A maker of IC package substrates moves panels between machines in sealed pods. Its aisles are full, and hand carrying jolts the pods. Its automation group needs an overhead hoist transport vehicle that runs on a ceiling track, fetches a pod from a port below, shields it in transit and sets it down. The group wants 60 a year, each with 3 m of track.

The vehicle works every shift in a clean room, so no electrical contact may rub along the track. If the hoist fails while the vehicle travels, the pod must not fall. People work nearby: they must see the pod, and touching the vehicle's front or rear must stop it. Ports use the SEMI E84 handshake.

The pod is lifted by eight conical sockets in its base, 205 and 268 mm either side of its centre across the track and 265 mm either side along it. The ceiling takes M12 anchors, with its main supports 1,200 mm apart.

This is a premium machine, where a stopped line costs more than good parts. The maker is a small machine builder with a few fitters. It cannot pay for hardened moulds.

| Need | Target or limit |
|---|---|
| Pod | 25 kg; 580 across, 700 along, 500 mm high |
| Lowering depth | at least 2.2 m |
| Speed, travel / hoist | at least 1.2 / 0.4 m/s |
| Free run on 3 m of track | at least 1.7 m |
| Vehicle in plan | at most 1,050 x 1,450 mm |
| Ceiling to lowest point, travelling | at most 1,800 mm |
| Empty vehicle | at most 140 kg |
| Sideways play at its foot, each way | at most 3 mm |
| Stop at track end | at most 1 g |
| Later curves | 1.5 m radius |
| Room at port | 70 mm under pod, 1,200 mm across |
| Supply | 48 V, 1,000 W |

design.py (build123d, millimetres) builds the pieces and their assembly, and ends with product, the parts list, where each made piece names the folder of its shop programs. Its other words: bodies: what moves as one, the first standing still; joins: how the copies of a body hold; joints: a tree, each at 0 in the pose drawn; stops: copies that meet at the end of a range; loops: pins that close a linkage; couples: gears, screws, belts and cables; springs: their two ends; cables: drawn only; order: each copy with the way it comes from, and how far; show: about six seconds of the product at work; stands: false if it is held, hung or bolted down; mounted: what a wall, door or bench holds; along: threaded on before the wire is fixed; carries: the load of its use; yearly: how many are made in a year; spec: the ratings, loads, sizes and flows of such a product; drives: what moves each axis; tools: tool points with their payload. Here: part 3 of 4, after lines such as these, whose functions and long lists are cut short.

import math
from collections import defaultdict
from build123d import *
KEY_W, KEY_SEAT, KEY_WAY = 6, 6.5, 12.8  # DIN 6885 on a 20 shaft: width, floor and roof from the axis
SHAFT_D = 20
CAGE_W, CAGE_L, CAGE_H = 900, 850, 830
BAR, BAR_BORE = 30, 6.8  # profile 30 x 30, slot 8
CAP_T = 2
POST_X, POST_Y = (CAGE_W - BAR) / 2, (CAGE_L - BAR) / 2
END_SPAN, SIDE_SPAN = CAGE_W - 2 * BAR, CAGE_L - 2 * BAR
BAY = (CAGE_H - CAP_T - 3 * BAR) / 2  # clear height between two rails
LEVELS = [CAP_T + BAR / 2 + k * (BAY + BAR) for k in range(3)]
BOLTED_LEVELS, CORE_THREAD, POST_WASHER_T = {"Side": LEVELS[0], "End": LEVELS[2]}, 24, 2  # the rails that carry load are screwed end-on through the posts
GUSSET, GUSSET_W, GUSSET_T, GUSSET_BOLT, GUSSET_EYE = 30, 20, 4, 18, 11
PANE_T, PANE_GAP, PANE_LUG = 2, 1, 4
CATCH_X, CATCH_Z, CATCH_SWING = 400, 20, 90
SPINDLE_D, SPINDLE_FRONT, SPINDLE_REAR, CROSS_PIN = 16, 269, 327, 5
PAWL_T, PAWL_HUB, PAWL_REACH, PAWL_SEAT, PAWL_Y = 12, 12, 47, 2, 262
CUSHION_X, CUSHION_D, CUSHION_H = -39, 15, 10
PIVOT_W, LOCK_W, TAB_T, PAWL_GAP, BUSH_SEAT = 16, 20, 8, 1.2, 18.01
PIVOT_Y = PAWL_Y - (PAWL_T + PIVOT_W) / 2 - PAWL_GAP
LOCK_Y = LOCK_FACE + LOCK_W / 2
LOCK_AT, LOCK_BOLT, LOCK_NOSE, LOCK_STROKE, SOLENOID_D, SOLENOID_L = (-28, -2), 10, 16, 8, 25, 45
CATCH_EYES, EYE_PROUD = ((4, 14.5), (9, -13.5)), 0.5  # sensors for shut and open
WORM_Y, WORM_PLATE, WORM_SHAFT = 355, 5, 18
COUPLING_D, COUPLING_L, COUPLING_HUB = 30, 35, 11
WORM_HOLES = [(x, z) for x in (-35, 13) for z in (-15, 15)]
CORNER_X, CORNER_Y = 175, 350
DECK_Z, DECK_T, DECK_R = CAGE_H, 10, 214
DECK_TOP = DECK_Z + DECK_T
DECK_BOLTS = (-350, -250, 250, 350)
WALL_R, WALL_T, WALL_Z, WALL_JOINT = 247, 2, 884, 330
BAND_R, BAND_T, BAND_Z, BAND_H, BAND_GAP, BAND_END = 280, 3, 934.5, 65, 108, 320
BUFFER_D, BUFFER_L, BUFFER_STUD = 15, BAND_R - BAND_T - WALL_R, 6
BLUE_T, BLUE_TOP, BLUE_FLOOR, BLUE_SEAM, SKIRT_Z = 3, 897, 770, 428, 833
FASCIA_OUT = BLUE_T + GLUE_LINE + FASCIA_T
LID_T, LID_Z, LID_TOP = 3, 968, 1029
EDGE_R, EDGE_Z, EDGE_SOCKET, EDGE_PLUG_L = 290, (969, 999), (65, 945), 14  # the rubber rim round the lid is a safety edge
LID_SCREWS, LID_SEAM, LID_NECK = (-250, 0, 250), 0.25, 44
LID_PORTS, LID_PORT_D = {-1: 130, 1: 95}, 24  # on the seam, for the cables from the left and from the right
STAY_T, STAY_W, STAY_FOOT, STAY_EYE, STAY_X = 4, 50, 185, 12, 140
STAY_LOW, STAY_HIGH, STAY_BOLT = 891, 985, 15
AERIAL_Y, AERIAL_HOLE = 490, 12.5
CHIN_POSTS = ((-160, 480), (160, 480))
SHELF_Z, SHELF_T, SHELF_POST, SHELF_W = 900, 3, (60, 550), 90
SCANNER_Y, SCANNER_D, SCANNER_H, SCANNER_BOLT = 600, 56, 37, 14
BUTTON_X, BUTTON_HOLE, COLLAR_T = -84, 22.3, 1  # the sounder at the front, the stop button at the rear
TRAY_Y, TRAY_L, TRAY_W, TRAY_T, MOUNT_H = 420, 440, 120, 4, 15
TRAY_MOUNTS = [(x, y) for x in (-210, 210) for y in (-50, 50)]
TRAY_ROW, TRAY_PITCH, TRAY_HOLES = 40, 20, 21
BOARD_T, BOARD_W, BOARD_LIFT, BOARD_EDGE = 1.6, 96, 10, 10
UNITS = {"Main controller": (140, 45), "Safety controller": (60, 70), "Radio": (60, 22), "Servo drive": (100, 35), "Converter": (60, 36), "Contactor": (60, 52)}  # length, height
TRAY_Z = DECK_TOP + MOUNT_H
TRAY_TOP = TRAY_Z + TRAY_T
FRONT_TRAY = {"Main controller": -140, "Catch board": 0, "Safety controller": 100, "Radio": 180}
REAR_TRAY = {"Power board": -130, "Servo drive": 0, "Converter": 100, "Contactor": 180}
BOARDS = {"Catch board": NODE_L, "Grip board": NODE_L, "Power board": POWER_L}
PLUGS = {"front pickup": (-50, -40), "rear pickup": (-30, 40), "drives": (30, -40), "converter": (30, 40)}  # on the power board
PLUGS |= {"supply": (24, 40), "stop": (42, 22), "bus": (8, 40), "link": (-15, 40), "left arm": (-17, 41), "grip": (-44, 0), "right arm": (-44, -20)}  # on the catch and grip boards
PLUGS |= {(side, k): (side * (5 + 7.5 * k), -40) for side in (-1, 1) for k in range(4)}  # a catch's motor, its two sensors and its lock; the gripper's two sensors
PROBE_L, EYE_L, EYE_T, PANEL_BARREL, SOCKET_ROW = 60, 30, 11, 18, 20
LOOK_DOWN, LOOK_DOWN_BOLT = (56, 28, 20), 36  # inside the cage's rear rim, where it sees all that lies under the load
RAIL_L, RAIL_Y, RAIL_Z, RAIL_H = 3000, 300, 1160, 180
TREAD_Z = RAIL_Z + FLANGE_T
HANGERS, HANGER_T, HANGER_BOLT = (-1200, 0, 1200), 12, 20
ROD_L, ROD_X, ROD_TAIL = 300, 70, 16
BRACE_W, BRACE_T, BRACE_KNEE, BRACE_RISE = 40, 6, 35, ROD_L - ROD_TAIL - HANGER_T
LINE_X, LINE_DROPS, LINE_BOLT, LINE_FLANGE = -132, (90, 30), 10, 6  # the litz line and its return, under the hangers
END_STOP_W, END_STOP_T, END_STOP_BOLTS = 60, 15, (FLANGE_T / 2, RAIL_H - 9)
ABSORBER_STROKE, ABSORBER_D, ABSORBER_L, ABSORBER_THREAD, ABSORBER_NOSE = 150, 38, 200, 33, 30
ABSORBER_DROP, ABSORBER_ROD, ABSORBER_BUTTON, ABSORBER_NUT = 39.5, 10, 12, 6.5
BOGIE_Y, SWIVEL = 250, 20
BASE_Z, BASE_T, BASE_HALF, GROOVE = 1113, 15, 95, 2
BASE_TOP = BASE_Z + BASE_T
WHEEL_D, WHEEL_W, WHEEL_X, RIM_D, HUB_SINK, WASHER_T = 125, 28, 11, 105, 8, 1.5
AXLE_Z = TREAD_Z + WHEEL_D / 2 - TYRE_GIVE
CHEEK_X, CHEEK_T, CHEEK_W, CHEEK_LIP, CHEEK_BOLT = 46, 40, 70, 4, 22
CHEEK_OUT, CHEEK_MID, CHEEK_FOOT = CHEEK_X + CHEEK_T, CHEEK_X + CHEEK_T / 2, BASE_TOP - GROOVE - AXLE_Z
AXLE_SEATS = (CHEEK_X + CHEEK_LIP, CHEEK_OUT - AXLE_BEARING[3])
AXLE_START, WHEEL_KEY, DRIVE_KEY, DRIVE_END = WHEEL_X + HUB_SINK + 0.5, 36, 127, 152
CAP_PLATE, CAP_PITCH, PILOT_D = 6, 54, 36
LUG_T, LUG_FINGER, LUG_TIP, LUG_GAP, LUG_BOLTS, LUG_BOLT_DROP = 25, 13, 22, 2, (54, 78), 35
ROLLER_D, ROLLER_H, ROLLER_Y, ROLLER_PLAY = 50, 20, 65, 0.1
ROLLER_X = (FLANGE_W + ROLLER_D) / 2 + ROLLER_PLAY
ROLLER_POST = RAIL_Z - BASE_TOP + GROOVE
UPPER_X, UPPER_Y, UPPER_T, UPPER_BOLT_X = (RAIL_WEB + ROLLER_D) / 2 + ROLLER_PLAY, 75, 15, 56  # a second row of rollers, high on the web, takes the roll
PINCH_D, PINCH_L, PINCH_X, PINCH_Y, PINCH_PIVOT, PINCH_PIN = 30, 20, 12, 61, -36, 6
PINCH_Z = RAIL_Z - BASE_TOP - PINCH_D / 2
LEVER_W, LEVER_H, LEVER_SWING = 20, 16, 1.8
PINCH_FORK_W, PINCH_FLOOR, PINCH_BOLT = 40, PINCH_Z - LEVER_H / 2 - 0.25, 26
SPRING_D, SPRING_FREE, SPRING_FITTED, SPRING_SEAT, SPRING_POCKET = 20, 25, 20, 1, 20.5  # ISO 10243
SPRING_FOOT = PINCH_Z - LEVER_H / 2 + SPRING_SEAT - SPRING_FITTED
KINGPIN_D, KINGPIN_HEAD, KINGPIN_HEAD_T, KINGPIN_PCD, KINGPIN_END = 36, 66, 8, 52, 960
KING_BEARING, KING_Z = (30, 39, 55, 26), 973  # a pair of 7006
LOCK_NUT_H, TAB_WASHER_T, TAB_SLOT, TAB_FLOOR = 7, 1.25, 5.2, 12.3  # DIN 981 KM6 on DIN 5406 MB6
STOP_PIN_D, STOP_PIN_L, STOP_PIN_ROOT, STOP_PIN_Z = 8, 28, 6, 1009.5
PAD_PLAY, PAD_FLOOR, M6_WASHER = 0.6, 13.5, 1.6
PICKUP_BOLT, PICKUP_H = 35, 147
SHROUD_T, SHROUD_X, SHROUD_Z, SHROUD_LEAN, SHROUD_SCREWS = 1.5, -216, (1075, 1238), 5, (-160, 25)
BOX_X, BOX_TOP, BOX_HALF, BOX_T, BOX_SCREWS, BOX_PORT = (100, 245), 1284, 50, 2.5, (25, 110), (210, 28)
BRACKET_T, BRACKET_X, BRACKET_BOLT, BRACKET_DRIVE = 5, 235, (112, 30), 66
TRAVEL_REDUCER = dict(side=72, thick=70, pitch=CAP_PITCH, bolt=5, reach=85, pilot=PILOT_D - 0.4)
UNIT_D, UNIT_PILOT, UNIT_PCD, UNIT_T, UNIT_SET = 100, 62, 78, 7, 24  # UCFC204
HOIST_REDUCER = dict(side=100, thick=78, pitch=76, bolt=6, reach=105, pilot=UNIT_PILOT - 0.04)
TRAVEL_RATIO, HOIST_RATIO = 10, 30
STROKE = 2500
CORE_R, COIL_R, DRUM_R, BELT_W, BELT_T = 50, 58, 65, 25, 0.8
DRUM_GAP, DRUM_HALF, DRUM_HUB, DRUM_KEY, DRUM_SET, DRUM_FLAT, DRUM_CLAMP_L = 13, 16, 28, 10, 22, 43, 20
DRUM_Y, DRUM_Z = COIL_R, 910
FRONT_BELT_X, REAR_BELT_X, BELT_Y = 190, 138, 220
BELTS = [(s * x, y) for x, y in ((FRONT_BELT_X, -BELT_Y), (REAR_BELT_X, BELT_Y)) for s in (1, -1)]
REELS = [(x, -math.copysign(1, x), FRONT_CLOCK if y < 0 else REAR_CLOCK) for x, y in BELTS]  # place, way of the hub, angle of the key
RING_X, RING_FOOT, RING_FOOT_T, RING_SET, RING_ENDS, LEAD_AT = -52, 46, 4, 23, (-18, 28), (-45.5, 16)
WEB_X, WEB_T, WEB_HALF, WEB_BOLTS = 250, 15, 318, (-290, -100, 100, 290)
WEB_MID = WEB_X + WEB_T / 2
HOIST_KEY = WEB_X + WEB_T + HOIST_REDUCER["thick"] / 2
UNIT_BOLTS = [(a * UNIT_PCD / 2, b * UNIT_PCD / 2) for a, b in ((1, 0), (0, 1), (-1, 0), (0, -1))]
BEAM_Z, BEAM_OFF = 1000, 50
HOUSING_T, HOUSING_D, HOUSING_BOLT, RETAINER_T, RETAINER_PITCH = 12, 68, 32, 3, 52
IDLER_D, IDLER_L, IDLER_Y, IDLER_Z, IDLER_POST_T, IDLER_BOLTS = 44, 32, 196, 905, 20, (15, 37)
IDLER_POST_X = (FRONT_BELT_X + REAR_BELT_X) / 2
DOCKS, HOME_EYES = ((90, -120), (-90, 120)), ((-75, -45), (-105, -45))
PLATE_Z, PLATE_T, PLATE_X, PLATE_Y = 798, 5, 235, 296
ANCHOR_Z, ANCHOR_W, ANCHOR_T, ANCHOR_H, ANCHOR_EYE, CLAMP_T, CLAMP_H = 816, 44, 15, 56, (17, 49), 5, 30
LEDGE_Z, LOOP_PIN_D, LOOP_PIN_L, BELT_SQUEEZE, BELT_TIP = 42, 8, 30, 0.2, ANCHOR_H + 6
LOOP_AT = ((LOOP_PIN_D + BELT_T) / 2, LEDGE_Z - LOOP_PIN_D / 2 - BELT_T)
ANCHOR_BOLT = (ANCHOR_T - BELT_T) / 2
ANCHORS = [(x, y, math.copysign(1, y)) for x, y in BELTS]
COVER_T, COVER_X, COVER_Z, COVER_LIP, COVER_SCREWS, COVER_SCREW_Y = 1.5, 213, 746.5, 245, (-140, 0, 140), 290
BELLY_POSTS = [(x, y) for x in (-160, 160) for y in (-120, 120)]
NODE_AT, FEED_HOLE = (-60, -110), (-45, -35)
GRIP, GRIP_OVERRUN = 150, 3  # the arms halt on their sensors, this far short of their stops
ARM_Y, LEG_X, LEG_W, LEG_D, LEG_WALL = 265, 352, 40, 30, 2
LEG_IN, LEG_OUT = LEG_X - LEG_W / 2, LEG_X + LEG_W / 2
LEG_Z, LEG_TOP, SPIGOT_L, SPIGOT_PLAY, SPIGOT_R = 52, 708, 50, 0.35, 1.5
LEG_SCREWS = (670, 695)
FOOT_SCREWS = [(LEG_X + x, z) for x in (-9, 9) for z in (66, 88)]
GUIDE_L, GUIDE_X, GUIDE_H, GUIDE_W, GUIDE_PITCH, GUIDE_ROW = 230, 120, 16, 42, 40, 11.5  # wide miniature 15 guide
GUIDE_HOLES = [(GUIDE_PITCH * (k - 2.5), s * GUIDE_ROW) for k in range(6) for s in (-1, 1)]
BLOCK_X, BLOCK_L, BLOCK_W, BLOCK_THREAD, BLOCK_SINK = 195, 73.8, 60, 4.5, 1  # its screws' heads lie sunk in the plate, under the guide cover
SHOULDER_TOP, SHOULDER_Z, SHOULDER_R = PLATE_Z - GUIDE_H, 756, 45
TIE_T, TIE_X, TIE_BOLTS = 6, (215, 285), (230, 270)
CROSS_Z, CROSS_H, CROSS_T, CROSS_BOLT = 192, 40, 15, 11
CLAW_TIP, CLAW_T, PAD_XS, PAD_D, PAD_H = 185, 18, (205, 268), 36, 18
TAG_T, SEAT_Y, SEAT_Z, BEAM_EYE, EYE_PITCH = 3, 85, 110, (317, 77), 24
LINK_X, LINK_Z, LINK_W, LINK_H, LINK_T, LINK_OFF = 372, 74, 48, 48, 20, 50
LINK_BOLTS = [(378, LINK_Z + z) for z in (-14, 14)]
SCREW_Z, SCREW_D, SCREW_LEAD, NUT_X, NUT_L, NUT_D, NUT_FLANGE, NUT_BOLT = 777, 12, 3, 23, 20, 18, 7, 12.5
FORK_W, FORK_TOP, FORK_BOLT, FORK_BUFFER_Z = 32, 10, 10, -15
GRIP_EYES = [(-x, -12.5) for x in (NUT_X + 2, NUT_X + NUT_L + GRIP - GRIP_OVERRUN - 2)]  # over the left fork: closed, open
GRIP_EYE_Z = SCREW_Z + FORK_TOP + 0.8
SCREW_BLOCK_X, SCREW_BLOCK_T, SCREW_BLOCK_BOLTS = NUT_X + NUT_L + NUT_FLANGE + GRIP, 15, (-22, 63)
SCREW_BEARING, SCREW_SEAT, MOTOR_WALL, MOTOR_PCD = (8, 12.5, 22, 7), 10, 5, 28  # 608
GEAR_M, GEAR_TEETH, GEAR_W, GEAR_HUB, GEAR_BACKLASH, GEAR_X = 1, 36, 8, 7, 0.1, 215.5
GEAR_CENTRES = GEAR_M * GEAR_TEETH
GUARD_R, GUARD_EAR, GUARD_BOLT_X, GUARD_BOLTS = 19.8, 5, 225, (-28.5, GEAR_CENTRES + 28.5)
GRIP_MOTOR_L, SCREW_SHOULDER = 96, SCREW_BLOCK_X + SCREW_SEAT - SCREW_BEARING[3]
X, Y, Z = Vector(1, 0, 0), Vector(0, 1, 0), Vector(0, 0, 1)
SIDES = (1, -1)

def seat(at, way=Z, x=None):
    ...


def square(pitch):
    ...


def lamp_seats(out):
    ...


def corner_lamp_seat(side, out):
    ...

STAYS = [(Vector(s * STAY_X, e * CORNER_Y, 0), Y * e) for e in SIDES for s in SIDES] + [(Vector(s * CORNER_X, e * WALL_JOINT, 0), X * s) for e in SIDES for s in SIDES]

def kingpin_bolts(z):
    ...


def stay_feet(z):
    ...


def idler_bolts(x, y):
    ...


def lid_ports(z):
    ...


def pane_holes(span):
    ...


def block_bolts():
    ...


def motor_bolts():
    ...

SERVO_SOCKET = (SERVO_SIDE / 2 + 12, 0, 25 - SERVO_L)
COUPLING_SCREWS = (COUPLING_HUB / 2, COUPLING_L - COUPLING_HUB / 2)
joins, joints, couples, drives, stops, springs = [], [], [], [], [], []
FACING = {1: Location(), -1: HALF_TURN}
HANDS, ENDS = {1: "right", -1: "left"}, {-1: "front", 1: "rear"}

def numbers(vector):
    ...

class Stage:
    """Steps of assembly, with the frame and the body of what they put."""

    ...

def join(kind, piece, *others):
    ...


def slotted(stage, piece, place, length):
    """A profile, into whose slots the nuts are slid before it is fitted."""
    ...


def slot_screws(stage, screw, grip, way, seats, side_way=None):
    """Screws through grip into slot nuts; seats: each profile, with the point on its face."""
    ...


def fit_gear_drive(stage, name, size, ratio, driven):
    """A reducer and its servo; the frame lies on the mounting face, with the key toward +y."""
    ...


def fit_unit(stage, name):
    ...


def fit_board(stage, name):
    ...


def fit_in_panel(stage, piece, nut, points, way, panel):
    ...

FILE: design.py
def build_track():
    track = Stage("track", Pos(0, RAIL_Y, RAIL_Z))
    track.put("Rail")
    top = RAIL_H + HANGER_T
    track.step([track.copy("Hanger plate", Pos(0, y, RAIL_H)) for y in HANGERS])
    track.screws("Cap screw M8x25", [(s * HANGER_BOLT, y, top) for y in HANGERS for s in SIDES], Z)
    track.put("Line holder", Pos(LINE_X, 0, RAIL_H), -Z)
    track.screws("Cap screw M6x25", [(LINE_X + s * LINE_BOLT, y, top) for y in HANGERS for s in SIDES], Z)
    for s in SIDES:
        for piece, drop in (("Washer M6", LINE_FLANGE), ("Nut M6", LINE_FLANGE + M6_WASHER)):
            under = [track.copy(piece, seat((LINE_X + s * LINE_BOLT, y, RAIL_H - drop), -Z, Y)) for y in HANGERS]
            track.steps.append({"put": under, "path": [[0, 0, top - 25.5 - RAIL_H + drop], [30 * s, 0, 0]]})
    # Each hanger has two rods against roll and a brace across the rail; the outer ones also have a brace along it.
    rods = [(s * ROD_X, y) for y in HANGERS for s in SIDES]
    braces = {(x, y): -X if x < 0 else Y * -math.copysign(1, y) for x, y in rods if x < 0 or y}
    track.step([track.copy("Brace", seat((*rod, top), Z, way)) for rod, way in braces.items()])
    track.several("Hanger rod", [(*rod, RAIL_H - ROD_TAIL + ROD_L) for rod in rods], Z, 50)
    track.several("Nut M12", [(*rod, RAIL_H) for rod in rods], -Z)
    track.several("Nut M12", [(*rod, top + BRACE_T * (rod in braces)) for rod in rods], Z, ROD_L)
    return track


def fit_end_stop(track, end):
    stop, name = track.at(FACING[-end] * Pos(0, -RAIL_L / 2, 0)), f"{ENDS[end]} absorber"
    stop.put("End stop", way=-Y)
    stop.screws("Cap screw M10x35", [(0, -END_STOP_T, z) for z in END_STOP_BOLTS], -Y)
    axis = stop.at(seat((0, -END_STOP_T, -ABSORBER_DROP), Y))
    case, rod = axis.unit("Shock absorber", "Absorber rod", name, way=-Z, travel=ABSORBER_L)
    axis.put("Absorber nut", Pos(0, 0, END_STOP_T), travel=ABSORBER_L)
    axis.at(body=name).joint(name, "slide", "track", (0, 0, ABSORBER_NOSE / 2), -Z, range=[0, ABSORBER_STROKE], holds_by="load")
    stops.extend({"joint": name, "at": at, "between": [rod, case]} for at in (0, ABSORBER_STROKE))
    return rod


def fit_roller(stage, piece, name, screw, length):
    _, roller = stage.unit(f"{piece} sleeve", piece, name)
    stage.screws(screw, [(0, 0, length)], Z)
    stage.at(body=name).joint(name, "hinge", stage.body, (0, 0, length / 2), Z)
    return roller


def fit_pinch_roller(top):
    foot = Vector(0, PINCH_Y, SPRING_FOOT)
    spring = top.put("Pinch spring", Pos(foot))
    springs.append({"copy": spring, "from": [top.body, numbers(top.point(foot))], "to": ["pinch lever", numbers(top.point(foot + Z * SPRING_FITTED))]})
    pinch = top.aside(Pos(0, PINCH_Y, 0))
    fork = pinch.put("Pinch fork", Pos(PINCH_PIVOT, 0, 0))
    swinging = pinch.at(Pos(0, 0, PINCH_Z), "pinch lever")
    lever = swinging.put("Pinch lever")
    join("press", pinch.put("Pinch pin", seat((PINCH_PIVOT, -PINCH_FORK_W / 2, PINCH_Z), Y), Y, 50), fork)
    roller = fit_roller(swinging.at(seat((PINCH_X, 0, 0), X)), "Pinch roller", "pinch roller", "Button screw M8x35", PINCH_L)
    top.mount(pinch)
    top.screws("Cap screw M5x20", [(PINCH_PIVOT, PINCH_Y + s * PINCH_BOLT, PINCH_FLOOR) for s in SIDES], Z)
    swinging.joint("pinch lever", "hinge", top.body, (PINCH_PIVOT, 0, 0), Y, range=[0, LEVER_SWING])
    stops.extend({"joint": "pinch lever", "at": at, "between": pair} for at, pair in ((0, [roller, "Rail-1"]), (LEVER_SWING, [lever, fork])))


def build_cheek(bogie, side, wheel, driven):
    cheek = bogie.aside(Pos(0, 0, AXLE_Z) * FACING[side])
    cheek.put("Cheek")
    shaft = cheek.aside(seat((0, 0, 0), X, Z), wheel)
    axle_copy = shaft.put("Drive axle" if driven else "Axle")
    for start, way in zip(AXLE_SEATS, (-Z, Z)):
        inner, _ = shaft.unit("Axle bearing inner", "Axle bearing outer", bogie.body, Pos(0, 0, start), way, 90)
        join("press", inner, axle_copy)
    cheek.mount(shaft, X, 80)
    cheek.put("Bearing cap", seat((CHEEK_OUT, 0, 0), X, Z), X, 70)
    if not driven:
        cheek.screws("Cap screw M5x20", [(CHEEK_OUT + CAP_PLATE, y, z) for y, z in square(CAP_PITCH)], X)
    turning = cheek.at(seat((0, 0, 0), X, Z), wheel)
    turning.put("Short key", Pos(0, 0, WHEEL_KEY), X)
    if driven:
        turning.put("Long key", Pos(0, 0, DRIVE_KEY), X)
    hub = turning.aside(Pos(0, 0, WHEEL_X))
    hub_copy = hub.put("Wheel hub")
    tyre = hub.put("Tyre", way=-Z)
    join("glue", tyre, hub_copy)
    turning.mount(hub, -Z, 50)
    turning.several("Wheel washer", [(0, 0, WHEEL_X + HUB_SINK)], -Z)
    turning.screws("Cap screw M6x12", [(0, 0, WHEEL_X + HUB_SINK - WASHER_T)], -Z)
    turning.joint(wheel, "hinge", bogie.body, (0, 0, CHEEK_MID), Z * side)
    couples.append({"follows": wheel, "drive": "travel", "friction": True, "between": [tyre, "Rail-1"]})
    return cheek, axle_copy


def fit_travel_drive(bogie, axle_copy):
    servo, output = fit_gear_drive(bogie.at(seat((CHEEK_OUT + CAP_PLATE, 0, AXLE_Z), X, Y)), "Travel", TRAVEL_REDUCER, TRAVEL_RATIO, "front right wheel")
    drives.append({"joint": "travel", "by": servo, "rated": 180, "peak": 260, "speed": 1500, "brake": True})  # the drive limits the peak to what the tyre grips
    top = bogie.at(Pos(0, 0, BASE_TOP))
    bracket = top.aside()
    bracket.put("Drive bracket")
    fit_unit(bracket.at(seat((BRACKET_X - BRACKET_T, 0, BRACKET_DRIVE), -X, Z)), "Servo drive")
    top.mount(bracket, X, 150)
    top.screws("Cap screw M5x20", [(BRACKET_BOLT[0], s * BRACKET_BOLT[1], -BASE_T) for s in SIDES], -Z)
    top.put("Drive box", way=X, travel=150)
    top.screws("Button screw M4x14", [(BOX_X[1], 0, z) for z in BOX_SCREWS], X)
    top.put("Box grommet", seat((BOX_PORT[0], BOX_HALF - BOX_T, BOX_PORT[1]), Y), Y, 10)


def build_bogie(end):
    bogie = Stage(f"{ENDS[end]} bogie", Pos(0, end * BOGIE_Y, 0))
    top = bogie.at(Pos(0, 0, BASE_TOP))
    top.put("Bogie base")
    kingpin = top.put("Kingpin", travel=170)
    top.screws("Cap screw M6x20", kingpin_bolts(KINGPIN_HEAD_T), Z)
    top.put("Uplift pad", Pos(0, 0, KINGPIN_HEAD_T))
    top.put("Washer M6", Pos(0, 0, KINGPIN_HEAD_T + PAD_FLOOR))
    top.screws("Cap screw M6x25", [(0, 0, KINGPIN_HEAD_T + PAD_FLOOR + M6_WASHER)], Z)
    pin = bogie.put("Stop pin", seat((STOP_PIN_ROOT, 0, STOP_PIN_Z), X), X)
    join("press", pin, kingpin)
    if end < 0:
        fit_pinch_roller(top)
    axles = {}
    for side in SIDES:
        cheek, axles[side] = build_cheek(bogie, side, f"{ENDS[end]} {HANDS[side]} wheel", (end, side) == (-1, 1))
        bogie.mount(cheek, Z, 60)
        bogie.screws("Cap screw M8x30", [(side * CHEEK_MID, s * CHEEK_BOLT, BASE_Z) for s in SIDES], -Z)
        names = {lead: f"{ENDS[end]} {HANDS[side]} {ENDS[lead]}" for lead in SIDES}
        for lead, name in names.items():
            post = bogie.at(Pos(side * ROLLER_X, lead * ROLLER_Y, RAIL_Z))
            post.put("Roller post", Pos(0, 0, -ROLLER_POST))
            fit_roller(post, "Guide roller", f"{name} roller", "Button screw M8x65", ROLLER_H)
        on_cheek, arm_top = bogie.at(Pos(0, 0, AXLE_Z) * FACING[side]), CHEEK_W / 2 + UPPER_T
        on_cheek.put("Arrest lug", way=Y, travel=60)
        on_cheek.screws("Cap screw M6x35", [(x, CHEEK_W / 2 + LUG_T, -LUG_BOLT_DROP) for x in LUG_BOLTS], Y)
        on_cheek.put("Roller arm", Pos(0, 0, CHEEK_W / 2))
        on_cheek.screws("Cap screw M8x30", [(UPPER_BOLT_X, s * CHEEK_BOLT, arm_top) for s in SIDES], Z)
        for lead, name in names.items():
            fit_roller(bogie.at(Pos(side * UPPER_X, lead * UPPER_Y, AXLE_Z + arm_top)), "Guide roller", f"{name} upper roller", "Button screw M8x35", ROLLER_H)
    top.put("Pickup", Pos(LINE_X, 0, 0), -X, 80)
    top.screws("Cap screw M6x25", [(LINE_X, s * PICKUP_BOLT, -BASE_T) for s in SIDES], -Z)
    if end < 0:
        fit_travel_drive(bogie, axles[1])
    else:
        top.put("Code reader", Pos(BRACKET_BOLT[0], 0, 0), X, 50)
        top.screws("Cap screw M5x25", [(BRACKET_BOLT[0], s * BRACKET_BOLT[1], -BASE_T) for s in SIDES], -Z)
    shrouds = {}
    for s in SIDES:
        shrouds[s] = top.put(f"{ENDS[s].title()} shroud", way=Y * s, travel=100)
        top.screws("Button screw M4x8", [(x, s * (BASE_HALF + SHROUD_T), -BASE_T / 2) for x in SHROUD_SCREWS], Y * s)
    return bogie, kingpin, pin, shrouds[end]


def fit_web(body, side, travel):
    web = body.aside()
    web.put("Hoist web", Pos(side * WEB_MID, 0, DECK_TOP))
    unit = web.at(seat((side * WEB_X, DRUM_Y, DRUM_Z), X * -side, Y))
    unit.step([unit.copy("Flange unit"), unit.copy("Flange unit ring", Rot(0, 0, -90 * side), "drum")])
    unit.screws("Cap screw M10x20", [(x, y, UNIT_T) for x, y in UNIT_BOLTS], Z)
    body.mount(web, X * side, travel)
    body.screws("Cap screw M6x25", [(side * WEB_MID, y, DECK_Z) for y in WEB_BOLTS], -Z)


def build_drum_shaft(body):
    shaft = body.aside(seat((0, DRUM_Y, DRUM_Z), X, Z), "drum")
    shaft.put("Drum shaft")
    ring = shaft.at(Pos(0, 0, RING_X))
    ring.put("Long key", way=X)
    ring.unit("Slip ring rotor", "Slip ring", "body", way=-Z, travel=240)
    ring.screws("Set screw M4x6", [(-SHAFT_D / 2 - 6, 0, RING_SET)], -X)
    for x, way, clock in sorted(REELS, key=lambda reel: abs(reel[0])):
        keyed = shaft.at(Pos(0, 0, x) * Rot(0, 0, clock))
        keyed.put("Long key", Pos(0, 0, way * DRUM_KEY), X)
        reel = keyed.aside(seat((0, 0, 0), Z * way, X))
        reel.put("Drum")
        reel.put("Belt tail", seat((0, 0, 0), Z * -way, X), -X)
        reel.put("Drum clamp", seat((-DRUM_FLAT - BELT_T, 0, 0), -X, Z), -X)
        reel.screws("Countersunk screw M5x16", [(-DRUM_FLAT - BELT_T - CLAMP_T, 0, 0)], -X)
        reel.steps.append({"put": [reel.copy("Belt coil")], "in_place": "wound"})
        keyed.mount(reel, Z * -way, 370)
        keyed.screws("Set screw M6x6", [(KEY_SEAT + KEY_W + 6, 0, way * DRUM_SET)], X)
    return shaft

def fit_swivel_beams(body, end):
    beams = body.aside(Pos(0, end * BOGIE_Y, KING_Z))
    housing = beams.put("Kingpin housing")
    outer, inner = beams.unit("Swivel bearing outer", "Swivel bearing inner", f"{ENDS[end]} bogie", way=-Z)
    beams.put("Bearing retainer", Pos(0, 0, -RETAINER_T), -Z)
    beams.screws("Cap screw M4x8", [(x, y, -RETAINER_T) for x, y in square(RETAINER_PITCH)], -Z)
    for s in SIDES:
        beam = slotted(beams, "Deck beam", seat((0, s * BEAM_OFF, BEAM_Z - KING_Z), X, Y), 2 * WEB_X)
        beams.mount(beam)
        slot_screws(beams, "Cap screw M6x20", HOUSING_T, -Z, [(beam, (a * HOUSING_BOLT, s * BEAM_OFF, HOUSING_T)) for a in SIDES])
    body.mount(beams, Z, 80)
    for side in SIDES:
        body.screws("Cap screw M8x35", [(side * (WEB_X + WEB_T), end * BOGIE_Y + s * BEAM_OFF, BEAM_Z) for s in SIDES], X * side)
    return housing, inner


def fit_hoist(body):
    for x, y in BELTS:
        side, end = math.copysign(1, x), math.copysign(1, y)
        idler, out = f"{ENDS[end]} {HANDS[side]} idler", math.copysign(1, x - side * IDLER_POST_X)
        post = body.aside()
        post.put("Idler post", Pos(side * IDLER_POST_X, end * IDLER_Y, DECK_TOP) * FACING[-end])
        pin = post.at(seat((side * IDLER_POST_X + out * IDLER_POST_T / 2, end * IDLER_Y, IDLER_Z), X * out))
        fit_roller(pin, "Idler", idler, "Cap screw M8x50", IDLER_L)
        body.mount(post, Z, 100)
        body.screws("Cap screw M6x25", [(*p, DECK_Z) for p in idler_bolts(x, y)], -Z)
    fit_web(body, 1, 50)
    feet = [Vector(RING_X, DRUM_Y + s * RING_FOOT, DECK_TOP) for s in SIDES]
    body.several("Tray mount", feet, Z)
    body.mount(build_drum_shaft(body), -X, 600)
    body.screws("Cap screw M4x8", [foot + Z * (MOUNT_H + RING_FOOT_T) for foot in feet], Z)
    fit_web(body, -1, 50)
    drum = body.at(seat((0, DRUM_Y, DRUM_Z), X, Z), "drum")
    drum.screws("Set screw M6x6", [(SHAFT_D / 2 + 6, 0, s * (WEB_X - UNIT_SET)) for s in SIDES], X)
    drum.put("Long key", Pos(0, 0, HOIST_KEY), X)
    servo, output = fit_gear_drive(body.at(seat((WEB_X + WEB_T, DRUM_Y, DRUM_Z), X, Y)), "Hoist", HOIST_REDUCER, HOIST_RATIO, "drum")
    drives.append({"joint": "drum", "by": servo, "rated": 33, "peak": 100, "speed": 530, "brake": True})
    resistor = body.at(seat((-WEB_X - WEB_T, DRUM_Y, DRUM_Z), -X, Y))
    resistor.put("Braking resistor")
    resistor.screws("Cap screw M6x16", [(x, y, 4) for x, y in square(HOIST_REDUCER["pitch"])], Z)
    body.step([body.copy("Docking pin", Pos(x, y, DECK_Z)) for x, y in DOCKS], -Z)
    body.several("Home sensor", [(x, y, PLATE_Z + PLATE_T + 3) for x, y in HOME_EYES], Z, 40)
    body.several("Sensor nut M12", [(x, y, DECK_TOP) for x, y in HOME_EYES], Z)


def fit_electrics(body):
    for end, parts in ((-1, FRONT_TRAY), (1, REAR_TRAY)):
        middle = body.at(Pos(0, end * TRAY_Y, 0))
        middle.several("Tray mount", [(x, y, DECK_TOP) for x, y in TRAY_MOUNTS], Z)
        middle.put("Tray", Pos(0, 0, TRAY_Z))
        middle.screws("Button screw M4x8", [(x, y, TRAY_TOP) for x, y in TRAY_MOUNTS], Z)
        for name, x in parts.items():
            (fit_board if name in BOARDS else fit_unit)(middle.at(Pos(x, 0, TRAY_TOP)), name)
        nose = body.at(FACING[-end])
        posts = [(s * SHELF_POST[0], -SHELF_POST[1]) for s in SIDES]
        nose.several(f"Standoff {SHELF_Z - DECK_TOP}", [(x, y, DECK_TOP) for x, y in posts], Z)
        nose.several(f"Standoff {DECK_Z - BLUE_FLOOR}", [(x, -y, DECK_Z) for x, y in CHIN_POSTS], -Z)
        shelf = nose.aside(Pos(0, 0, SHELF_Z))
        shelf.put("Scanner shelf")
        shelf.unit("Scanner", "Scanner lamp", "body", Pos(0, -SCANNER_Y, SHELF_T))
        shelf.screws("Button screw M3x8", [(s * SCANNER_BOLT, -SCANNER_Y - SCANNER_BOLT, 0) for s in SIDES], -Z)
        nose.mount(shelf, Z, 60)
        nose.screws("Button screw M4x8", [(x, y, SHELF_Z + SHELF_T) for x, y in posts], Z)
    body.step([body.copy("Stay", seat(base + Z * DECK_TOP, Z, way)) for base, way in STAYS])
    body.screws("Cap screw M5x12", stay_feet(DECK_TOP + STAY_T), Z)


def fit_bay(cage, frame, span, edges):
    """The brackets of one bay; its frame looks outward, and edges are its profiles from the lowest one round to the left."""
    bay = cage.at(frame)
    for k, (a, b) in enumerate([(span / 2, BAY / 2), (BAY / 2, span / 2)] * 2):
        edge = bay.at(Rot(0, 0, 90 * k) * Pos(0, -b, 0))
        edge.put("Gusset", Pos(-a, 0, 0))
        slot_screws(edge, "Button screw M6x12", GUSSET_T, Y, [(edges[k], (GUSSET_BOLT - a, 0, 0))], -Z * 40)
        slot_screws(edge, "Button screw M6x12", GUSSET_T, X, [(edges[k - 1], (-a, GUSSET_BOLT, 0))], -Z * 40)
        if k % 2 == 0:
            edge.put("Pane holder")
            slot_screws(edge, "Button screw M6x12", GUSSET_T, Y, [(edges[k], (0, 0, 0))], -Z * 40)


# The cage's four faces: the way outward, how far out, the clear span, and the names of its pieces
FACES = [(-Y, POST_Y, END_SPAN, "End"), (X, POST_X, SIDE_SPAN, "Side"), (Y, POST_Y, END_SPAN, "End"), (-X, POST_X, SIDE_SPAN, "Side")]


def bay_frame(out, far, level):
    return seat(out * far + Z * (level + (BAR + BAY) / 2), out, Z.cross(out))


def build_cage(body):
    cage, posts, rails = body.aside(), [], {}
    corners = [out * far - Z.cross(out) * (span + BAR) / 2 for out, far, span, _ in FACES]
    posts = [slotted(cage, "Post", Pos(corner + Z * (CAGE_H + CAP_T) / 2), CAGE_H) for corner in corners]
    cage.mount(posts[0])
    for k, (out, far, span, kind) in enumerate(FACES):
        rails[k] = [slotted(cage, f"{kind} rail", seat(out * far + Z * z, Z.cross(out), out), span) for z in LEVELS]
        for rail in rails[k]:
            cage.mount(rail, out, 40)
        if k < 3:
            cage.mount(posts[k + 1], out, 40)
        for low, high, z in zip(rails[k], rails[k][1:], LEVELS):
            fit_bay(cage, bay_frame(out, far, z), span, [low, posts[(k + 1) % 4], high, posts[k]])
    for out, far, span, kind in FACES:
        for way in (Z.cross(out), out.cross(Z)):
            face = out * far + way * (span / 2 + BAR) + Z * BOLTED_LEVELS[kind]
            cage.several("Post washer", [face], way)
            cage.screws("Button screw M8x50", [face + way * POST_WASHER_T], way)
    inside = Vector(0, POST_Y - BAR / 2, LEVELS[0])
    cage.put("Look-down sensor", seat(inside, -Y, X), -Y)
    slot_screws(cage, "Button screw M6x12", GUSSET_T, -Y, [(rails[2][0], inside + X * s * LOOK_DOWN_BOLT) for s in SIDES])
    for z, way in ((CAP_T, -Z), (CAGE_H, Z)):
        for cap, post in zip(cage.several("Post cap", [corner + Z * z for corner in corners], way), posts):
            join("press", cap, post.name)
    return cage, rails


def fit_catch(cage, side, rim):
    """Two cushioned pawls stand 2 under an arm's claws; a falling carriage with its pod puts 1.8 kN on all four, and 1.25 kN on each lock's bolt.

    A worm motor swings them down. Its coupling is soft, so that the bolt bears the load before the worm does.
    """
    name, lock = f"{HANDS[side]} catch", f"{HANDS[side]} lock"
    catch = cage.aside(Pos(side * CATCH_X, 0, CATCH_Z))
    turning = catch.at(body=name)
    spindle = turning.put("Catch spindle")
    for piece, y, width, end in (("Lock block", LOCK_Y, LOCK_W, -1), ("Pivot block", -PIVOT_Y, PIVOT_W, -1), ("Pivot block", PIVOT_Y, PIVOT_W, 1)):
        pivot = catch.aside(Pos(0, y, 0))
        housing = pivot.put(piece, FACING[side])
        join("press", pivot.put("Catch bush", seat((0, end * width / 2, 0), Y * end), Y * end), housing)
        if piece == "Lock block":
            nose = pivot.at(seat((side * LOCK_AT[0], -LOCK_W / 2, LOCK_AT[1]), -Y))
            solenoid = nose.unit("Lock solenoid", "Lock bolt", lock, way=-Z)
            nose.at(body=lock).joint(lock, "slide", "body", (0, 0, -15), -Z, range=[0, LOCK_STROKE])
            stops.extend({"joint": lock, "at": at, "between": solenoid[::-1]} for at in (0, LOCK_STROKE))
            drives.append({"joint": lock, "by": solenoid, "rated": 10, "peak": 25, "speed": 100})  # the coil only pulls; its own spring shoots the bolt
            for sensor in pivot.several("Catch sensor", [(side * x, -LOCK_W / 2 - EYE_PROUD, z) for x, z in CATCH_EYES], Y):
                join("glue", sensor, housing)  # thread-locker
        catch.mount(pivot, Y * end, SPINDLE_FRONT)
        at = y + end * ((width + PAWL_T) / 2 + PAWL_GAP)
        locks = piece == "Lock block"
        pawl = turning.put("Lock sector" if locks else "Pawl", Pos(0, at, 0) * FACING[side], Y * end, SPINDLE_FRONT)
        join("press", turning.put("Cross pin", Pos(0, at, -PAWL_HUB), -Z if locks else Z), pawl, spindle)
    turning.several("Pawl cushion", [(side * CUSHION_X, s * PAWL_Y, PAWL_SEAT) for s in SIDES], Z)
    coupling = turning.at(seat((0, SPINDLE_REAR - COUPLING_HUB, 0), Y, Z))
    coupling.put("Catch coupling")
    stops.append({"joint": name, "at": 0, "between": [pawl, rim.name]})
    bracket = catch.aside(Pos(0, WORM_Y, 0))
    bracket.put("Motor bracket", FACING[side])
    face = (0, WORM_PLATE / 2, 0)
    motor = bracket.step([bracket.copy("Catch motor", seat(face, -Y, X * side)), bracket.copy("Catch motor shaft", seat(face, -Y, Z), name)], Y)
    bracket.screws("Cap screw M4x10", [(side * x, -WORM_PLATE / 2, z) for x, z in WORM_HOLES], -Y)
    catch.mount(bracket, Y)
    for z, tip, length in zip(COUPLING_SCREWS, (SPINDLE_D / 2, 3), (6, 10)):
        coupling.screws(f"Set screw M4x{length}", [(tip + length, 0, z)], X)
    cage.mount(catch, X * -side, 60)
    slot_screws(cage, "Cap screw M6x16", TAB_T, Z, [(rim, (side * POST_X, y, CAP_T + BAR)) for y in (-PIVOT_Y, LOCK_Y, PIVOT_Y, WORM_Y)])
    turning.joint(name, "hinge", "body", (0, PIVOT_Y, 0), Y * -side, range=[0, CATCH_SWING], after={lock: LOCK_STROKE})
    drives.append({"joint": name, "by": motor, "rated": 1.8, "peak": 3.6, "speed": 140})


def fit_light_sensor(stage, at, way, x):
    sensor = stage.at(seat(at, way, x))
    sensor.put("Light sensor")
    sensor.screws("Cap screw M3x14", [(0, s * EYE_PITCH / 2, EYE_T) for s in SIDES], Z)


def build_arm(carriage, side):
    arm = carriage.aside(FACING[side], f"{HANDS[side]} arm")
    arm.put("Cross bar", Pos(LEG_IN + CROSS_T / 2, 0, CROSS_Z))
    blocks = []
    for end in SIDES:
        leg = arm.aside(Pos(0, end * ARM_Y, 0))
        leg.put(f"{HANDS[end].title()} leg", Pos(LEG_X, 0, LEG_Z))
        leg.put("Claw", Pos(0, 0, LEG_Z), -Z, 60)
        leg.several("Pad", [(x, 0, LEG_Z) for x in PAD_XS], Z)
        face, tag = end * LEG_D / 2, "Beam plate" if end < 0 else "Link plate" if side < 0 else None
        if tag:
            leg.put(tag, Pos(0, face + end * TAG_T / 2, 0), Y * end)
        leg.screws("Button screw M4x16", [(x, face + (end * TAG_T if tag else 0), z) for x, z in FOOT_SCREWS], Y * end)
        if tag == "Beam plate":
            fit_light_sensor(leg, (BEAM_EYE[0], face, BEAM_EYE[1]), Y, X)
        if tag == "Link plate":
            leg.several(f"Standoff {LINK_OFF}", [(x, face + TAG_T, z) for x, z in LINK_BOLTS], Y)
            leg.put("Port link", Pos(0, face + TAG_T + LINK_OFF, 0), Y)
            leg.screws("Cap screw M4x25", [(x, face + TAG_T + LINK_OFF + LINK_T, z) for x, z in LINK_BOLTS], Y)
        top = leg.at(Pos(0, 0, SHOULDER_TOP))
        top.put("Shoulder", travel=60)
        leg.screws("Button screw M5x12", [(LEG_OUT, 0, z) for z in LEG_SCREWS], X)
        top.put("Guide rail", Pos(GUIDE_X, 0, 0))
        top.screws("Cap screw M4x12", [(GUIDE_X + x, y, 5) for x, y in GUIDE_HOLES], Z)
        blocks.append(top.at(body="carriage").put("Guide block", Pos(BLOCK_X, 0, 0), X, 85))
        arm.mount(leg, Y * end, 40)
        arm.screws("Cap screw M5x12", [(LEG_IN + CROSS_T / 2, end * (ARM_Y - LEG_D / 2 + LEG_WALL), CROSS_Z + s * CROSS_BOLT) for s in SIDES], Y * end)
        arm.steps[-1]["travel"] += LEG_D
    strip = arm.at(Pos(LEG_IN + CROSS_T, SEAT_Y, CROSS_Z))
    strip.put("Seat strip", way=X)
    strip.screws("Button screw M4x10", [(TAG_T, 0, s * CROSS_BOLT) for s in SIDES], X)
    fit_light_sensor(strip, (0, 0, SEAT_Z - CROSS_Z), -X, Y)
    arm.put("Tie plate", Pos(0, 0, SHOULDER_Z), -Z)
    arm.screws("Button screw M5x16", [(x, s * ARM_Y, SHOULDER_Z - TIE_T) for x in TIE_BOLTS for s in SIDES], -Z)
    return arm


def build_screw_drive(carriage):
    drive = carriage.aside(Pos(0, 0, SCREW_Z))
    spindle = drive.at(seat((0, 0, 0), X, -Z), "lead screw")
    screw = spindle.copy("Lead screw")
    nuts = {s: drive.copy("Lead nut", FACING[s] * Pos(NUT_X, 0, 0), f"{HANDS[s]} arm") for s in SIDES}
    drive.step([screw, *nuts.values()])
    buffers = {}
    for side in SIDES:
        fork = drive.at(FACING[side] * Pos(NUT_X, 0, 0), f"{HANDS[side]} arm")
        cushioned = fork.aside()
        cushioned.put("Nut fork")
        buffers[side] = cushioned.put("Grip buffer", seat((0, 0, FORK_BUFFER_Z), -X), -X)
        fork.mount(cushioned, -Z)
        fork.screws("Cap screw M3x10", [(NUT_L + NUT_FLANGE - 3, s * NUT_BOLT, 0) for s in SIDES], X)
        end = drive.aside(FACING[side])
        housing = end.put("Screw block", Pos(SCREW_BLOCK_X, 0, 0))
        outer, inner = end.unit("Screw bearing outer", "Screw bearing inner", "lead screw", seat((SCREW_SHOULDER, 0, 0), X), -X)
        join("glue", outer, housing)  # retaining compound
        join("press", inner, screw)
        drive.mount(end, X * side, 40)
        stops.append({"joint": "grip" if side > 0 else "left grip", "at": GRIP, "between": [nuts[side], housing]})
    stops.extend({"joint": name, "at": -GRIP_OVERRUN, "between": [buffers[s], buffers[-s]]} for s, name in zip(SIDES, ("grip", "left grip")))
    wall_x = SCREW_BLOCK_X + SCREW_BLOCK_T
    shaft = drive.at(seat((0, GEAR_CENTRES, 0), X, -Z) * Rot(0, 0, 180 / GEAR_TEETH), "grip rotor")
    motor = drive.step([drive.copy("Grip motor", seat((wall_x - MOTOR_WALL, GEAR_CENTRES, 0), X, Z)), shaft.copy("Grip motor shaft", Pos(0, 0, wall_x - MOTOR_WALL))], -X)
    drive.screws("Cap screw M3x10", [(wall_x, GEAR_CENTRES + y, z) for y, z in motor_bolts()], X)
    gears = []
    for stage, gear in ((shaft, "Motor gear"), (spindle, "Screw gear")):
        gears.append(stage.put(gear, Pos(0, 0, GEAR_X)))
        stage.screws("Set screw M4x6", [(9, 0, GEAR_X + GEAR_HUB / 2)], X)
        stage.joint(stage.body, "hinge", "carriage", (0, 0, SCREW_SHOULDER + 3), Z)
    couples.append({"follows": "lead screw", "drive": "grip", "ratio": 360 / SCREW_LEAD, "between": [screw, nuts[1]], "unit": True})
    couples.append({"follows": "left grip", "drive": "lead screw", "ratio": SCREW_LEAD / 360, "between": [nuts[-1], screw], "unit": True})
    couples.append({"follows": "grip rotor", "drive": "lead screw", "ratio": -1, "between": gears})
    drives.append({"joint": "grip", "by": motor, "rated": 100, "peak": 200, "speed": 45})
    return drive


def build_carriage():
    carriage, top = Stage("carriage"), PLATE_Z + PLATE_T
    plate = carriage.put("Carriage plate", Pos(0, 0, PLATE_Z))
    for bush in carriage.several("Docking bush", [(x, y, top) for x, y in DOCKS], Z):
        join("press", bush, plate)
    carriage.put("Plate grommet", Pos(*FEED_HOLE, PLATE_Z), Z, 10)
    for x, y, s in ANCHORS:
        stud = carriage.at(Pos(x, y, 0) * FACING[s] * Pos(0, ANCHOR_BOLT, 0))
        stud.screws("Cap screw M8x35", [(0, 0, PLATE_Z)], -Z)
        stud.put("Nut M8", Pos(0, 0, top), travel=35)
        stud.put("Thin nut M8", Pos(0, 0, ANCHOR_Z - 4))
        anchor = carriage.at(Pos(x, y, ANCHOR_Z) * FACING[s])
        anchor.put("Belt anchor")
        loop = anchor.aside()
        loop.put("Belt end")
        loop.put("Loop pin", seat((-LOOP_PIN_L / 2, *LOOP_AT), X), X, 40)
        anchor.mount(loop, -Y)
        anchor.put("Belt clamp", seat((0, -BELT_T / 2, 0), -Y, X), -Y)
        anchor.screws("Cap screw M4x16", [(a * ANCHOR_EYE[0], -BELT_T / 2 - CLAMP_T, ANCHOR_EYE[1]) for a in SIDES], -Y)
    fit_board(carriage.at(seat((*NODE_AT, PLATE_Z), -Z, -X)), "Grip board")
    carriage.mount(build_screw_drive(carriage), -Z, 60)
    carriage.screws("Cap screw M5x16", [(s * (SCREW_BLOCK_X + SCREW_BLOCK_T / 2), s * y, top) for y in SCREW_BLOCK_BOLTS for s in SIDES], Z)
    for sensor in carriage.several("Grip sensor", [(x, y, GRIP_EYE_Z) for x, y in GRIP_EYES], Z):
        join("glue", sensor, plate)  # thread-locker
    carriage.put("Gear guard", Pos(GEAR_X, 0, SCREW_Z), X)
    carriage.screws("Cap screw M4x10", [(GUARD_BOLT_X, y, PLATE_Z - GUARD_EAR) for y in GUARD_BOLTS], -Z)
    for side in SIDES:
        arm = build_arm(carriage, side)
        carriage.mount(arm, -Z, 60)
        carriage.screws("Countersunk screw M4x8", [(x, y, top - BLOCK_SINK) for x, y in block_bolts() if x * side > 0], Z)
        carriage.at(FACING[side], arm.body).screws("Countersunk screw M4x12", [(NUT_X + NUT_L / 2, s * FORK_BOLT, SHOULDER_Z - TIE_T) for s in SIDES], -Z)
        arm.joint("grip" if side > 0 else "left grip", "slide", "carriage", (BLOCK_X, ARM_Y, PLATE_Z - 8), X, range=[-GRIP_OVERRUN, GRIP], after=LOWERED)
    for end in SIDES:
        cover = carriage.at(FACING[end])
        cover.put("Guide cover", Pos(0, 0, COVER_Z), Y, 60)
        cover.screws("Button screw M4x6", [(x, COVER_SCREW_Y, top + COVER_T) for x in COVER_SCREWS], Z)
    carriage.several("Standoff 50", [(x, y, PLATE_Z) for x, y in BELLY_POSTS], -Z)
    carriage.put("Belly cover", Pos(0, 0, COVER_Z), -Z)
    carriage.screws("Button screw M4x8", [(x, y, COVER_Z) for x, y in BELLY_POSTS], -Z)
    return carriage


def fit_covers(body):
    y, x, blue = -CORNER_Y - WALL_R, CORNER_X + WALL_R, BLUE_T + 0.86
    for end in SIDES:
        nose = body.at(FACING[-end])
        wall_group = nose.aside()
        wall_group.put("Nose wall")
        fit_in_panel(wall_group, "Edge socket", "Panel nut M8", [(EDGE_SOCKET[0], y, EDGE_SOCKET[1])], -Y, WALL_T)
        button = Vector(BUTTON_X, y, BAND_Z)
        if end < 0:
            fit_in_panel(wall_group, "Sounder", "Sounder nut", [button], -Y, WALL_T)
        else:
            wall_group.several("Stop collar", [button], -Y)
            fit_in_panel(wall_group, "Stop button", "Stop button nut", [button - Y * COLLAR_T], -Y, COLLAR_T + WALL_T)
            wall_group.put("Stop contacts", seat(button - Y * COLLAR_T, -Y, X), Y)
        nose.mount(wall_group, -Y, 300)
        nose.screws("Button screw M4x8", [(s * (STAY_X - STAY_EYE), y, STAY_HIGH) for s in SIDES], -Y)
        for s in SIDES:
            nose.screws("Button screw M4x8", [(s * x, -WALL_JOINT - STAY_EYE, STAY_HIGH)], X * s)
    for side in SIDES:
        flank = body.at(FACING[side])
        ys = [s * (WALL_JOINT - STAY_EYE) for s in SIDES]
        flank.put("Side panel", Pos(x, 0, 0), X)
        flank.screws("Button screw M4x8", [(x, v, STAY_HIGH) for v in ys], X)
        flank.put("Skirt", way=X, travel=100)
        flank.screws("Panel screw M4x12", [(x + blue, v, STAY_LOW) for v in ys], X)
    for end in SIDES:
        nose = body.at(FACING[-end])
        chin = nose.aside()
        shell = chin.put("Chin")
        join("glue", chin.put("Fascia", way=-Y, travel=150), shell)
        fit_in_panel(chin, "Pilot lamp", "Panel nut M8", *lamp_seats(FASCIA_OUT), FASCIA_OUT)
        for s in SIDES:
            at, way = corner_lamp_seat(s, FASCIA_OUT)
            chin.put("Corner lamp", seat(at, way, Z.cross(way)), way)
            chin.several("Panel nut M8", [at - way * (FASCIA_OUT + 0.06)], -way, PANEL_BARREL)
        fit_in_panel(chin, "Aerial", "Sensor nut M12", [(0, -AERIAL_Y, BLUE_FLOOR - BLUE_T)], -Z, BLUE_T)
        nose.mount(chin, -Y, 220)
        nose.screws("Panel screw M4x12", [(s * (STAY_X - STAY_EYE), y - blue, STAY_LOW) for s in SIDES], -Y)
        nose.screws("Panel screw M4x12", [(u, -v, BLUE_FLOOR - BLUE_T) for u, v in CHIN_POSTS], -Z)
        for s in SIDES:
            mounts = [(Vector(s * (STAY_X + STAY_EYE), y, BAND_Z), -Y), (Vector(s * x, -WALL_JOINT - STAY_EYE, BAND_Z), X * s)]
            for at, way in mounts:
                nose.several("Band mount", [at], way)
            nose.put("White band", Pos(0, 0, BAND_Z) * Rot(0, 90 - 90 * s, 0), X * s - Y, 100)
            for at, way in mounts:
                nose.screws("Button screw M4x8", [at + way * (BUFFER_L + BAND_T)], way)
    for side in SIDES:
        flank = body.at(FACING[side])
        lid = flank.aside()
        cover = lid.put("Top cover")
        join("glue", lid.put("Safety edge", travel=80), cover)
        flank.mount(lid, X, 470)
        flank.screws("Panel screw M4x12", [(WEB_MID, v, LID_TOP + LID_T) for v in LID_SCREWS], Z)
    body.several("Lid grommet", lid_ports(LID_TOP), Z, 10)


def build_vehicle():
    body, shrouds = Stage("body"), {}
    body.put("Deck", Pos(0, 0, DECK_Z))
    fit_hoist(body)
    fit_electrics(body)
    for end in (-1, 1):
        housing, inner = fit_swivel_beams(body, end)
        bogie, kingpin, pin, shrouds[end] = build_bogie(end)
        body.mount(bogie, Z, 120)
        join("press", inner, kingpin)
        under = body.at(Pos(0, end * BOGIE_Y, KING_Z - TAB_WASHER_T), bogie.body)
        under.put("Tab washer", way=-Z)
        under.put("Lock nut", Pos(0, 0, -LOCK_NUT_H), -Z)
        on, moves = (bogie, body) if end < 0 else (body, bogie)
        Stage(moves.body).joint(f"{ENDS[end]} swivel", "hinge", on.body, (0, end * BOGIE_Y, KING_Z + KING_BEARING[3] / 2), Z, range=[-SWIVEL, SWIVEL])
        stops.extend({"joint": f"{ENDS[end]} swivel", "at": s * SWIVEL, "between": [pin, housing]} for s in SIDES)
    body.mount(build_carriage(), -Z, 100)
    cage, rails = build_cage(body)
    for k, side in ((1, 1), (3, -1)):
        fit_catch(cage, side, rails[k][0])
    body.mount(cage, -Z, CAGE_H + 20)
    slot_screws(body, "Cap screw M6x16", DECK_T, Z, [(rails[k][-1], (x, end * POST_Y, CAGE_H)) for k, end in ((0, -1), (2, 1)) for x in DECK_BOLTS])
    for out, far, span, kind in FACES:
        for z in LEVELS[:2]:
            bay = body.at(bay_frame(out, far, z) * Pos(0, 0, GUSSET_W / 2))
            bay.put(f"{kind} pane")
            bay.screws("Panel screw M4x8", [(u, v, PANE_T) for u, v in pane_holes(span)], Z)
    fit_covers(body)
    return body, shrouds


UNLOCKED = {"right lock": LOCK_STROKE, "left lock": LOCK_STROKE}
SWUNG = {"right catch": CATCH_SWING, "left catch": CATCH_SWING}
OPEN = UNLOCKED | SWUNG
LOWERED = {**OPEN, "drum": 1200}
PAY_OUT = 0.96  # mm a degree: 1.0 on the full coil and 0.9 on the empty one, here taken as even

track = build_track()
vehicle, shrouds = build_vehicle()
track.mount(vehicle, -Y, RAIL_L)
ABSORBER_TIP = ABSORBER_NOSE - END_STOP_T + ABSORBER_STROKE + ABSORBER_BUTTON
REACH = RAIL_L / 2 - ABSORBER_TIP - BOGIE_Y - BASE_HALF - SHROUD_T
for end in (-1, 1):
    stops.append({"joint": "travel", "at": -end * REACH - RAIL_Y, "between": [shrouds[end], fit_end_stop(track, end)]})
Stage("front bogie").joint("travel", "slide", "track", (0, -BOGIE_Y, TREAD_Z), -Y, range=[-REACH - RAIL_Y, REACH - RAIL_Y])
Stage("drum").joint("drum", "hinge", "body", (WEB_X - 15, DRUM_Y, DRUM_Z), X, range=[0, round(STROKE / PAY_OUT)], after=OPEN)
Stage("carriage").joint("hoist", "cord", "body", (0, 0, IDLER_Z), -Z, range=[0, STROKE], after=OPEN)
couples.append({"follows": "hoist", "drive": "drum", "ratio": PAY_OUT, "drum": "Drum-1"})


def from_the_track(joints):
    """The joints in the order of their tree."""
    ordered, reached = [], ["track"]
    for body in reached:
        for joint in (j for j in joints if j["on"] == body):
            ordered.append(joint)
            reached.append(joint["moves"])
    return ordered


# ---------------------------------------------------------------- cables and belts

cables = []


def cable(d, *route, finish="black rubber"):
    """A cable round the corners of its route; a name there says which body carries the corners after it."""
    body, corners = "body", []
    for item in route:
        if isinstance(item, str):
            body = item
        else:
            corners.append((body, Vector(item)))
    runs = [b - a for (_, a), (_, b) in zip(corners, corners[1:])]
    through = [(*corners[0], runs[0])]
    for (body, corner), a, b in zip(corners[1:], runs, runs[1:]):
        bend = min(3.5 * d * math.tan(math.radians(a.get_angle(b)) / 2), 0.49 * a.length, 0.49 * b.length)
        through += [(body, corner - a.normalized() * bend, a), (body, corner + b.normalized() * bend, b)]
    through.append((*corners[-1], runs[-1]))
    cables.append({"d": d, "finish": finish, "through": [[body, numbers(at), numbers(way.normalized())] for body, at, way in through]})


def socket(name, x, row=1):
    """A socket on a tray's unit; row 1 is the one toward the middle of the vehicle."""
    end, middle = (-1, FRONT_TRAY[name]) if name in FRONT_TRAY else (1, REAR_TRAY[name])
    return Vector(middle + x, end * (TRAY_Y - row * SOCKET_ROW), TRAY_TOP + UNITS[name][1])


def header(board, name):
    """A plug's place on a tray's board."""
    end, middle = (-1, FRONT_TRAY[board]) if board in FRONT_TRAY else (1, REAR_TRAY[board])
    return Vector(middle, end * TRAY_Y, TRAY_TOP + BOARD_LIFT + BOARD_T) + Vector(PLUGS[name])


def carriage_header(name):
    x, y = PLUGS[name]
    return Vector(NODE_AT[0] - x, NODE_AT[1] + y, PLATE_Z - BOARD_LIFT - BOARD_T - 4)


def down_to(plug, level, lane=None):
    """The last corners of a route that comes at a level, along the lane beside a web if one is given."""
    return [*([(lane, plug.Y, level)] if lane else []), (plug.X, plug.Y, level), plug]


def patch(d, a, b, level, lane=None):
    cable(d, *down_to(a, level, lane)[::-1], *down_to(b, level, lane))


def through_lid(side, end, start, lane):
    """Over the lid to a port on its seam, and back under it to a lane."""
    y = end * LID_PORTS[side]
    return ["body", (start, y, OVER_LID), (0, y, OVER_LID), (0, y, PORT_LEVEL), (lane, y, PORT_LEVEL)]


OVER_LID, PORT_LEVEL = 1068, 990

for drop in LINE_DROPS:
    cable(10, "track", *[(LINE_X, RAIL_Y + s * RAIL_L / 2, RAIL_Z + RAIL_H - drop) for s in SIDES])

for x, y in BELTS:
    end, r = math.copysign(1, y), BELT_Y - IDLER_Y
    drum, idler = Vector(x, DRUM_Y, DRUM_Z), Vector(x, end * IDLER_Y, IDLER_Z)
    lean = math.degrees(math.asin((COIL_R + 2 + end * r) / (idler - drum).length))
    run = (idler - drum).normalized().rotate(Axis.X, lean)
    wrap = [["body", numbers(idler + way.cross(X) * (-end * r)), numbers(way)] for way in (run, (run - Z).normalized(), -Z)]
    through = [["body", numbers(drum + run.cross(X) * (COIL_R + 2)), numbers(run)], *wrap, ["carriage", [x, y, ANCHOR_Z + BELT_TIP], numbers(-Z)]]
    cables.append({"d": 4, "finish": "grey plastic", "through": through})

# 48 V
for end, lane in ((-1, -300), (1, -312)):
    y = end * BOGIE_Y
    loop = [(LINE_X, y, BASE_TOP), (LINE_X, y, 1058), (-280, y, 1058)]
    cable(7, f"{ENDS[end]} bogie", *loop, *through_lid(-1, end, -280, lane), *down_to(header("Power board", f"{ENDS[end]} pickup"), PORT_LEVEL, lane))
patch(7, header("Power board", "drives"), socket("Contactor", 0), 960)
patch(5, header("Power board", "converter"), socket("Converter", -15, -1), 945)
patch(7, socket("Contactor", -10, -1), socket("Servo drive", 35, -1), 975)
box = Vector(BOX_PORT[0], -BOGIE_Y + TRAY_ROW - 5, BASE_TOP + BOX_PORT[1])
cable(8, "front bogie", box + X * 4, box + (4, 60, 0), (300, -150, box.Z), *through_lid(1, -1, 300, 300), *down_to(socket("Servo drive", 35), PORT_LEVEL, 300))
plug = Vector(CHEEK_OUT + CAP_PLATE + TRAVEL_REDUCER["thick"] / 2 + SERVO_SOCKET[0], -BOGIE_Y + TRAVEL_REDUCER["reach"] - SERVO_SOCKET[2], AXLE_Z)
cable(7, "front bogie", box - X * 4, (box.X - 4, plug.Y, box.Z), (box.X + 15, plug.Y, plug.Z), plug)
plug = Vector(WEB_X + WEB_T + HOIST_REDUCER["thick"] / 2, DRUM_Y + HOIST_REDUCER["reach"] - SERVO_SOCKET[2], DRUM_Z)
cable(7, plug + X * SERVO_SOCKET[0], (395, plug.Y, DRUM_Z), (395, plug.Y, 962), (330, 360, 962), *down_to(socket("Servo drive", 15), 950))
cable(5, (-WEB_X - WEB_T - 13, DRUM_Y + 48, DRUM_Z), (-280, 345, DRUM_Z), (-240, 360, 935), *down_to(socket("Servo drive", -35), 935))

# 24 V and signals
patch(6, socket("Converter", -15), socket("Main controller", -55), 1008, -340)
patch(5, socket("Converter", 10), socket("Safety controller", 18), 1008, 340)
patch(5, socket("Converter", 10, -1), header("Catch board", "supply"), 1000, 355)
patch(5, socket("Safety controller", -13), header("Catch board", "stop"), 970)
patch(5, socket("Main controller", -40), socket("Servo drive", -15), 975, -355)
patch(5, socket("Safety controller", 6), socket("Contactor", 15, -1), 980, 370)
patch(4, socket("Safety controller", -20, -1), socket("Servo drive", 0), 988, -368)
patch(4, socket("Main controller", 55), header("Catch board", "bus"), 935)
patch(4, socket("Main controller", 55, -1), socket("Radio", -15, -1), 970)
patch(4, socket("Main controller", 42), socket("Safety controller", -20), 962)
reader = Vector(BRACKET_BOLT[0] + 14, BOGIE_Y, BASE_TOP + 16)
cable(7, "rear bogie", reader, (290, BOGIE_Y, reader.Z), (290, 190, OVER_LID), *through_lid(1, 1, 290, 318), *down_to(socket("Main controller", 28), PORT_LEVEL, 318))
cable(3, (0, -AERIAL_Y, BLUE_FLOOR - BLUE_T + PANEL_BARREL), (0, -AERIAL_Y, 810), (0, -TRAY_Y - 72, 848), (60, -TRAY_Y - 72, 915), *down_to(socket("Radio", 10, -1), 915))
cable(3, (0, AERIAL_Y, BLUE_FLOOR - BLUE_T + PANEL_BARREL), (0, AERIAL_Y, 1015), (285, 360, 1015), (285, -360, 1015), *down_to(socket("Radio", 10), 1015))
cable(5, (0, -SCANNER_Y + SCANNER_D / 2, SHELF_Z + 10), (0, -520, SHELF_Z + 10), (20, -500, 960), *down_to(socket("Safety controller", -6, -1), 960))
cable(5, (0, SCANNER_Y - SCANNER_D / 2, SHELF_Z + 10), (0, 520, SHELF_Z + 10), (60, 500, 968), (385, 400, 968), (385, -380, 968), *down_to(socket("Safety controller", 20, -1), 968))
NOSE_Y = CORNER_Y + WALL_R

cable(5, (-BUTTON_X, NOSE_Y + COLLAR_T - 47, BAND_Z), (-BUTTON_X, 505, BAND_Z), (140, 495, 958), (392, 400, 958), (392, -380, 958), *down_to(socket("Safety controller", 13, -1), 958))
cable(3, (BUTTON_X, PANEL_BARREL - NOSE_Y, BAND_Z), (BUTTON_X, -500, BAND_Z), *down_to(socket("Main controller", 45, -1), BAND_Z))
for end in SIDES:
    x, z = -end * EDGE_SOCKET[0], EDGE_SOCKET[1]
    cable(3, (x, end * (NOSE_Y + EDGE_PLUG_L), z), *[(x, end * (CORNER_Y + EDGE_R - 7), height) for height in (z, EDGE_Z[0])])
    inside = [(x, end * (NOSE_Y - PANEL_BARREL), z), (x, end * 545, z), (x, end * 505, 954), *([(-380, 400, 954), (-380, -380, 954)] if end > 0 else [])]
    cable(3, *inside, *down_to(socket("Safety controller", 4 + 3 * end, -1), 954))
    for side in SIDES:
        at, way = (Vector(v.X, -end * v.Y, v.Z) for v in corner_lamp_seat(side, FASCIA_OUT - PANEL_BARREL))
        level, lane, bend = 980 + 2 * end, side * 398, at - way * 30
        cable(3, at, bend, (bend.X, bend.Y, level), *([(lane, 380, level), (lane, -380, level)] if end > 0 else []), *down_to(socket("Main controller", 25 + 8 * side + 4 * end, -1), level))
    points, way = lamp_seats(FASCIA_OUT - PANEL_BARREL)
    for k, point in enumerate(points):
        at, inward, level = Vector(point[0], -end * point[1], point[2]), Vector(0, end * way.Y, -way.Z), 940 + 3 * k
        bend = at + inward * 45
        cable(3, at, bend, (at.X, bend.Y, level), *([(-392, 400, level), (-392, -380, level)] if end > 0 else []), *down_to(socket("Main controller", 6 * k + 14 * end - 30, -1), level))
for k, (x, y) in enumerate(HOME_EYES):
    cable(4, (x, y, PLATE_Z + PLATE_T + 3 + PROBE_L), (x, y, 925 + 8 * k), (x, -345, 925 + 8 * k), *down_to(socket("Main controller", 10 * k, 1), 940 + 8 * k))
cable(5, (RING_X, DRUM_Y - 35, DRUM_Z), (RING_X, -330, DRUM_Z), *down_to(header("Catch board", "link"), DRUM_Z))
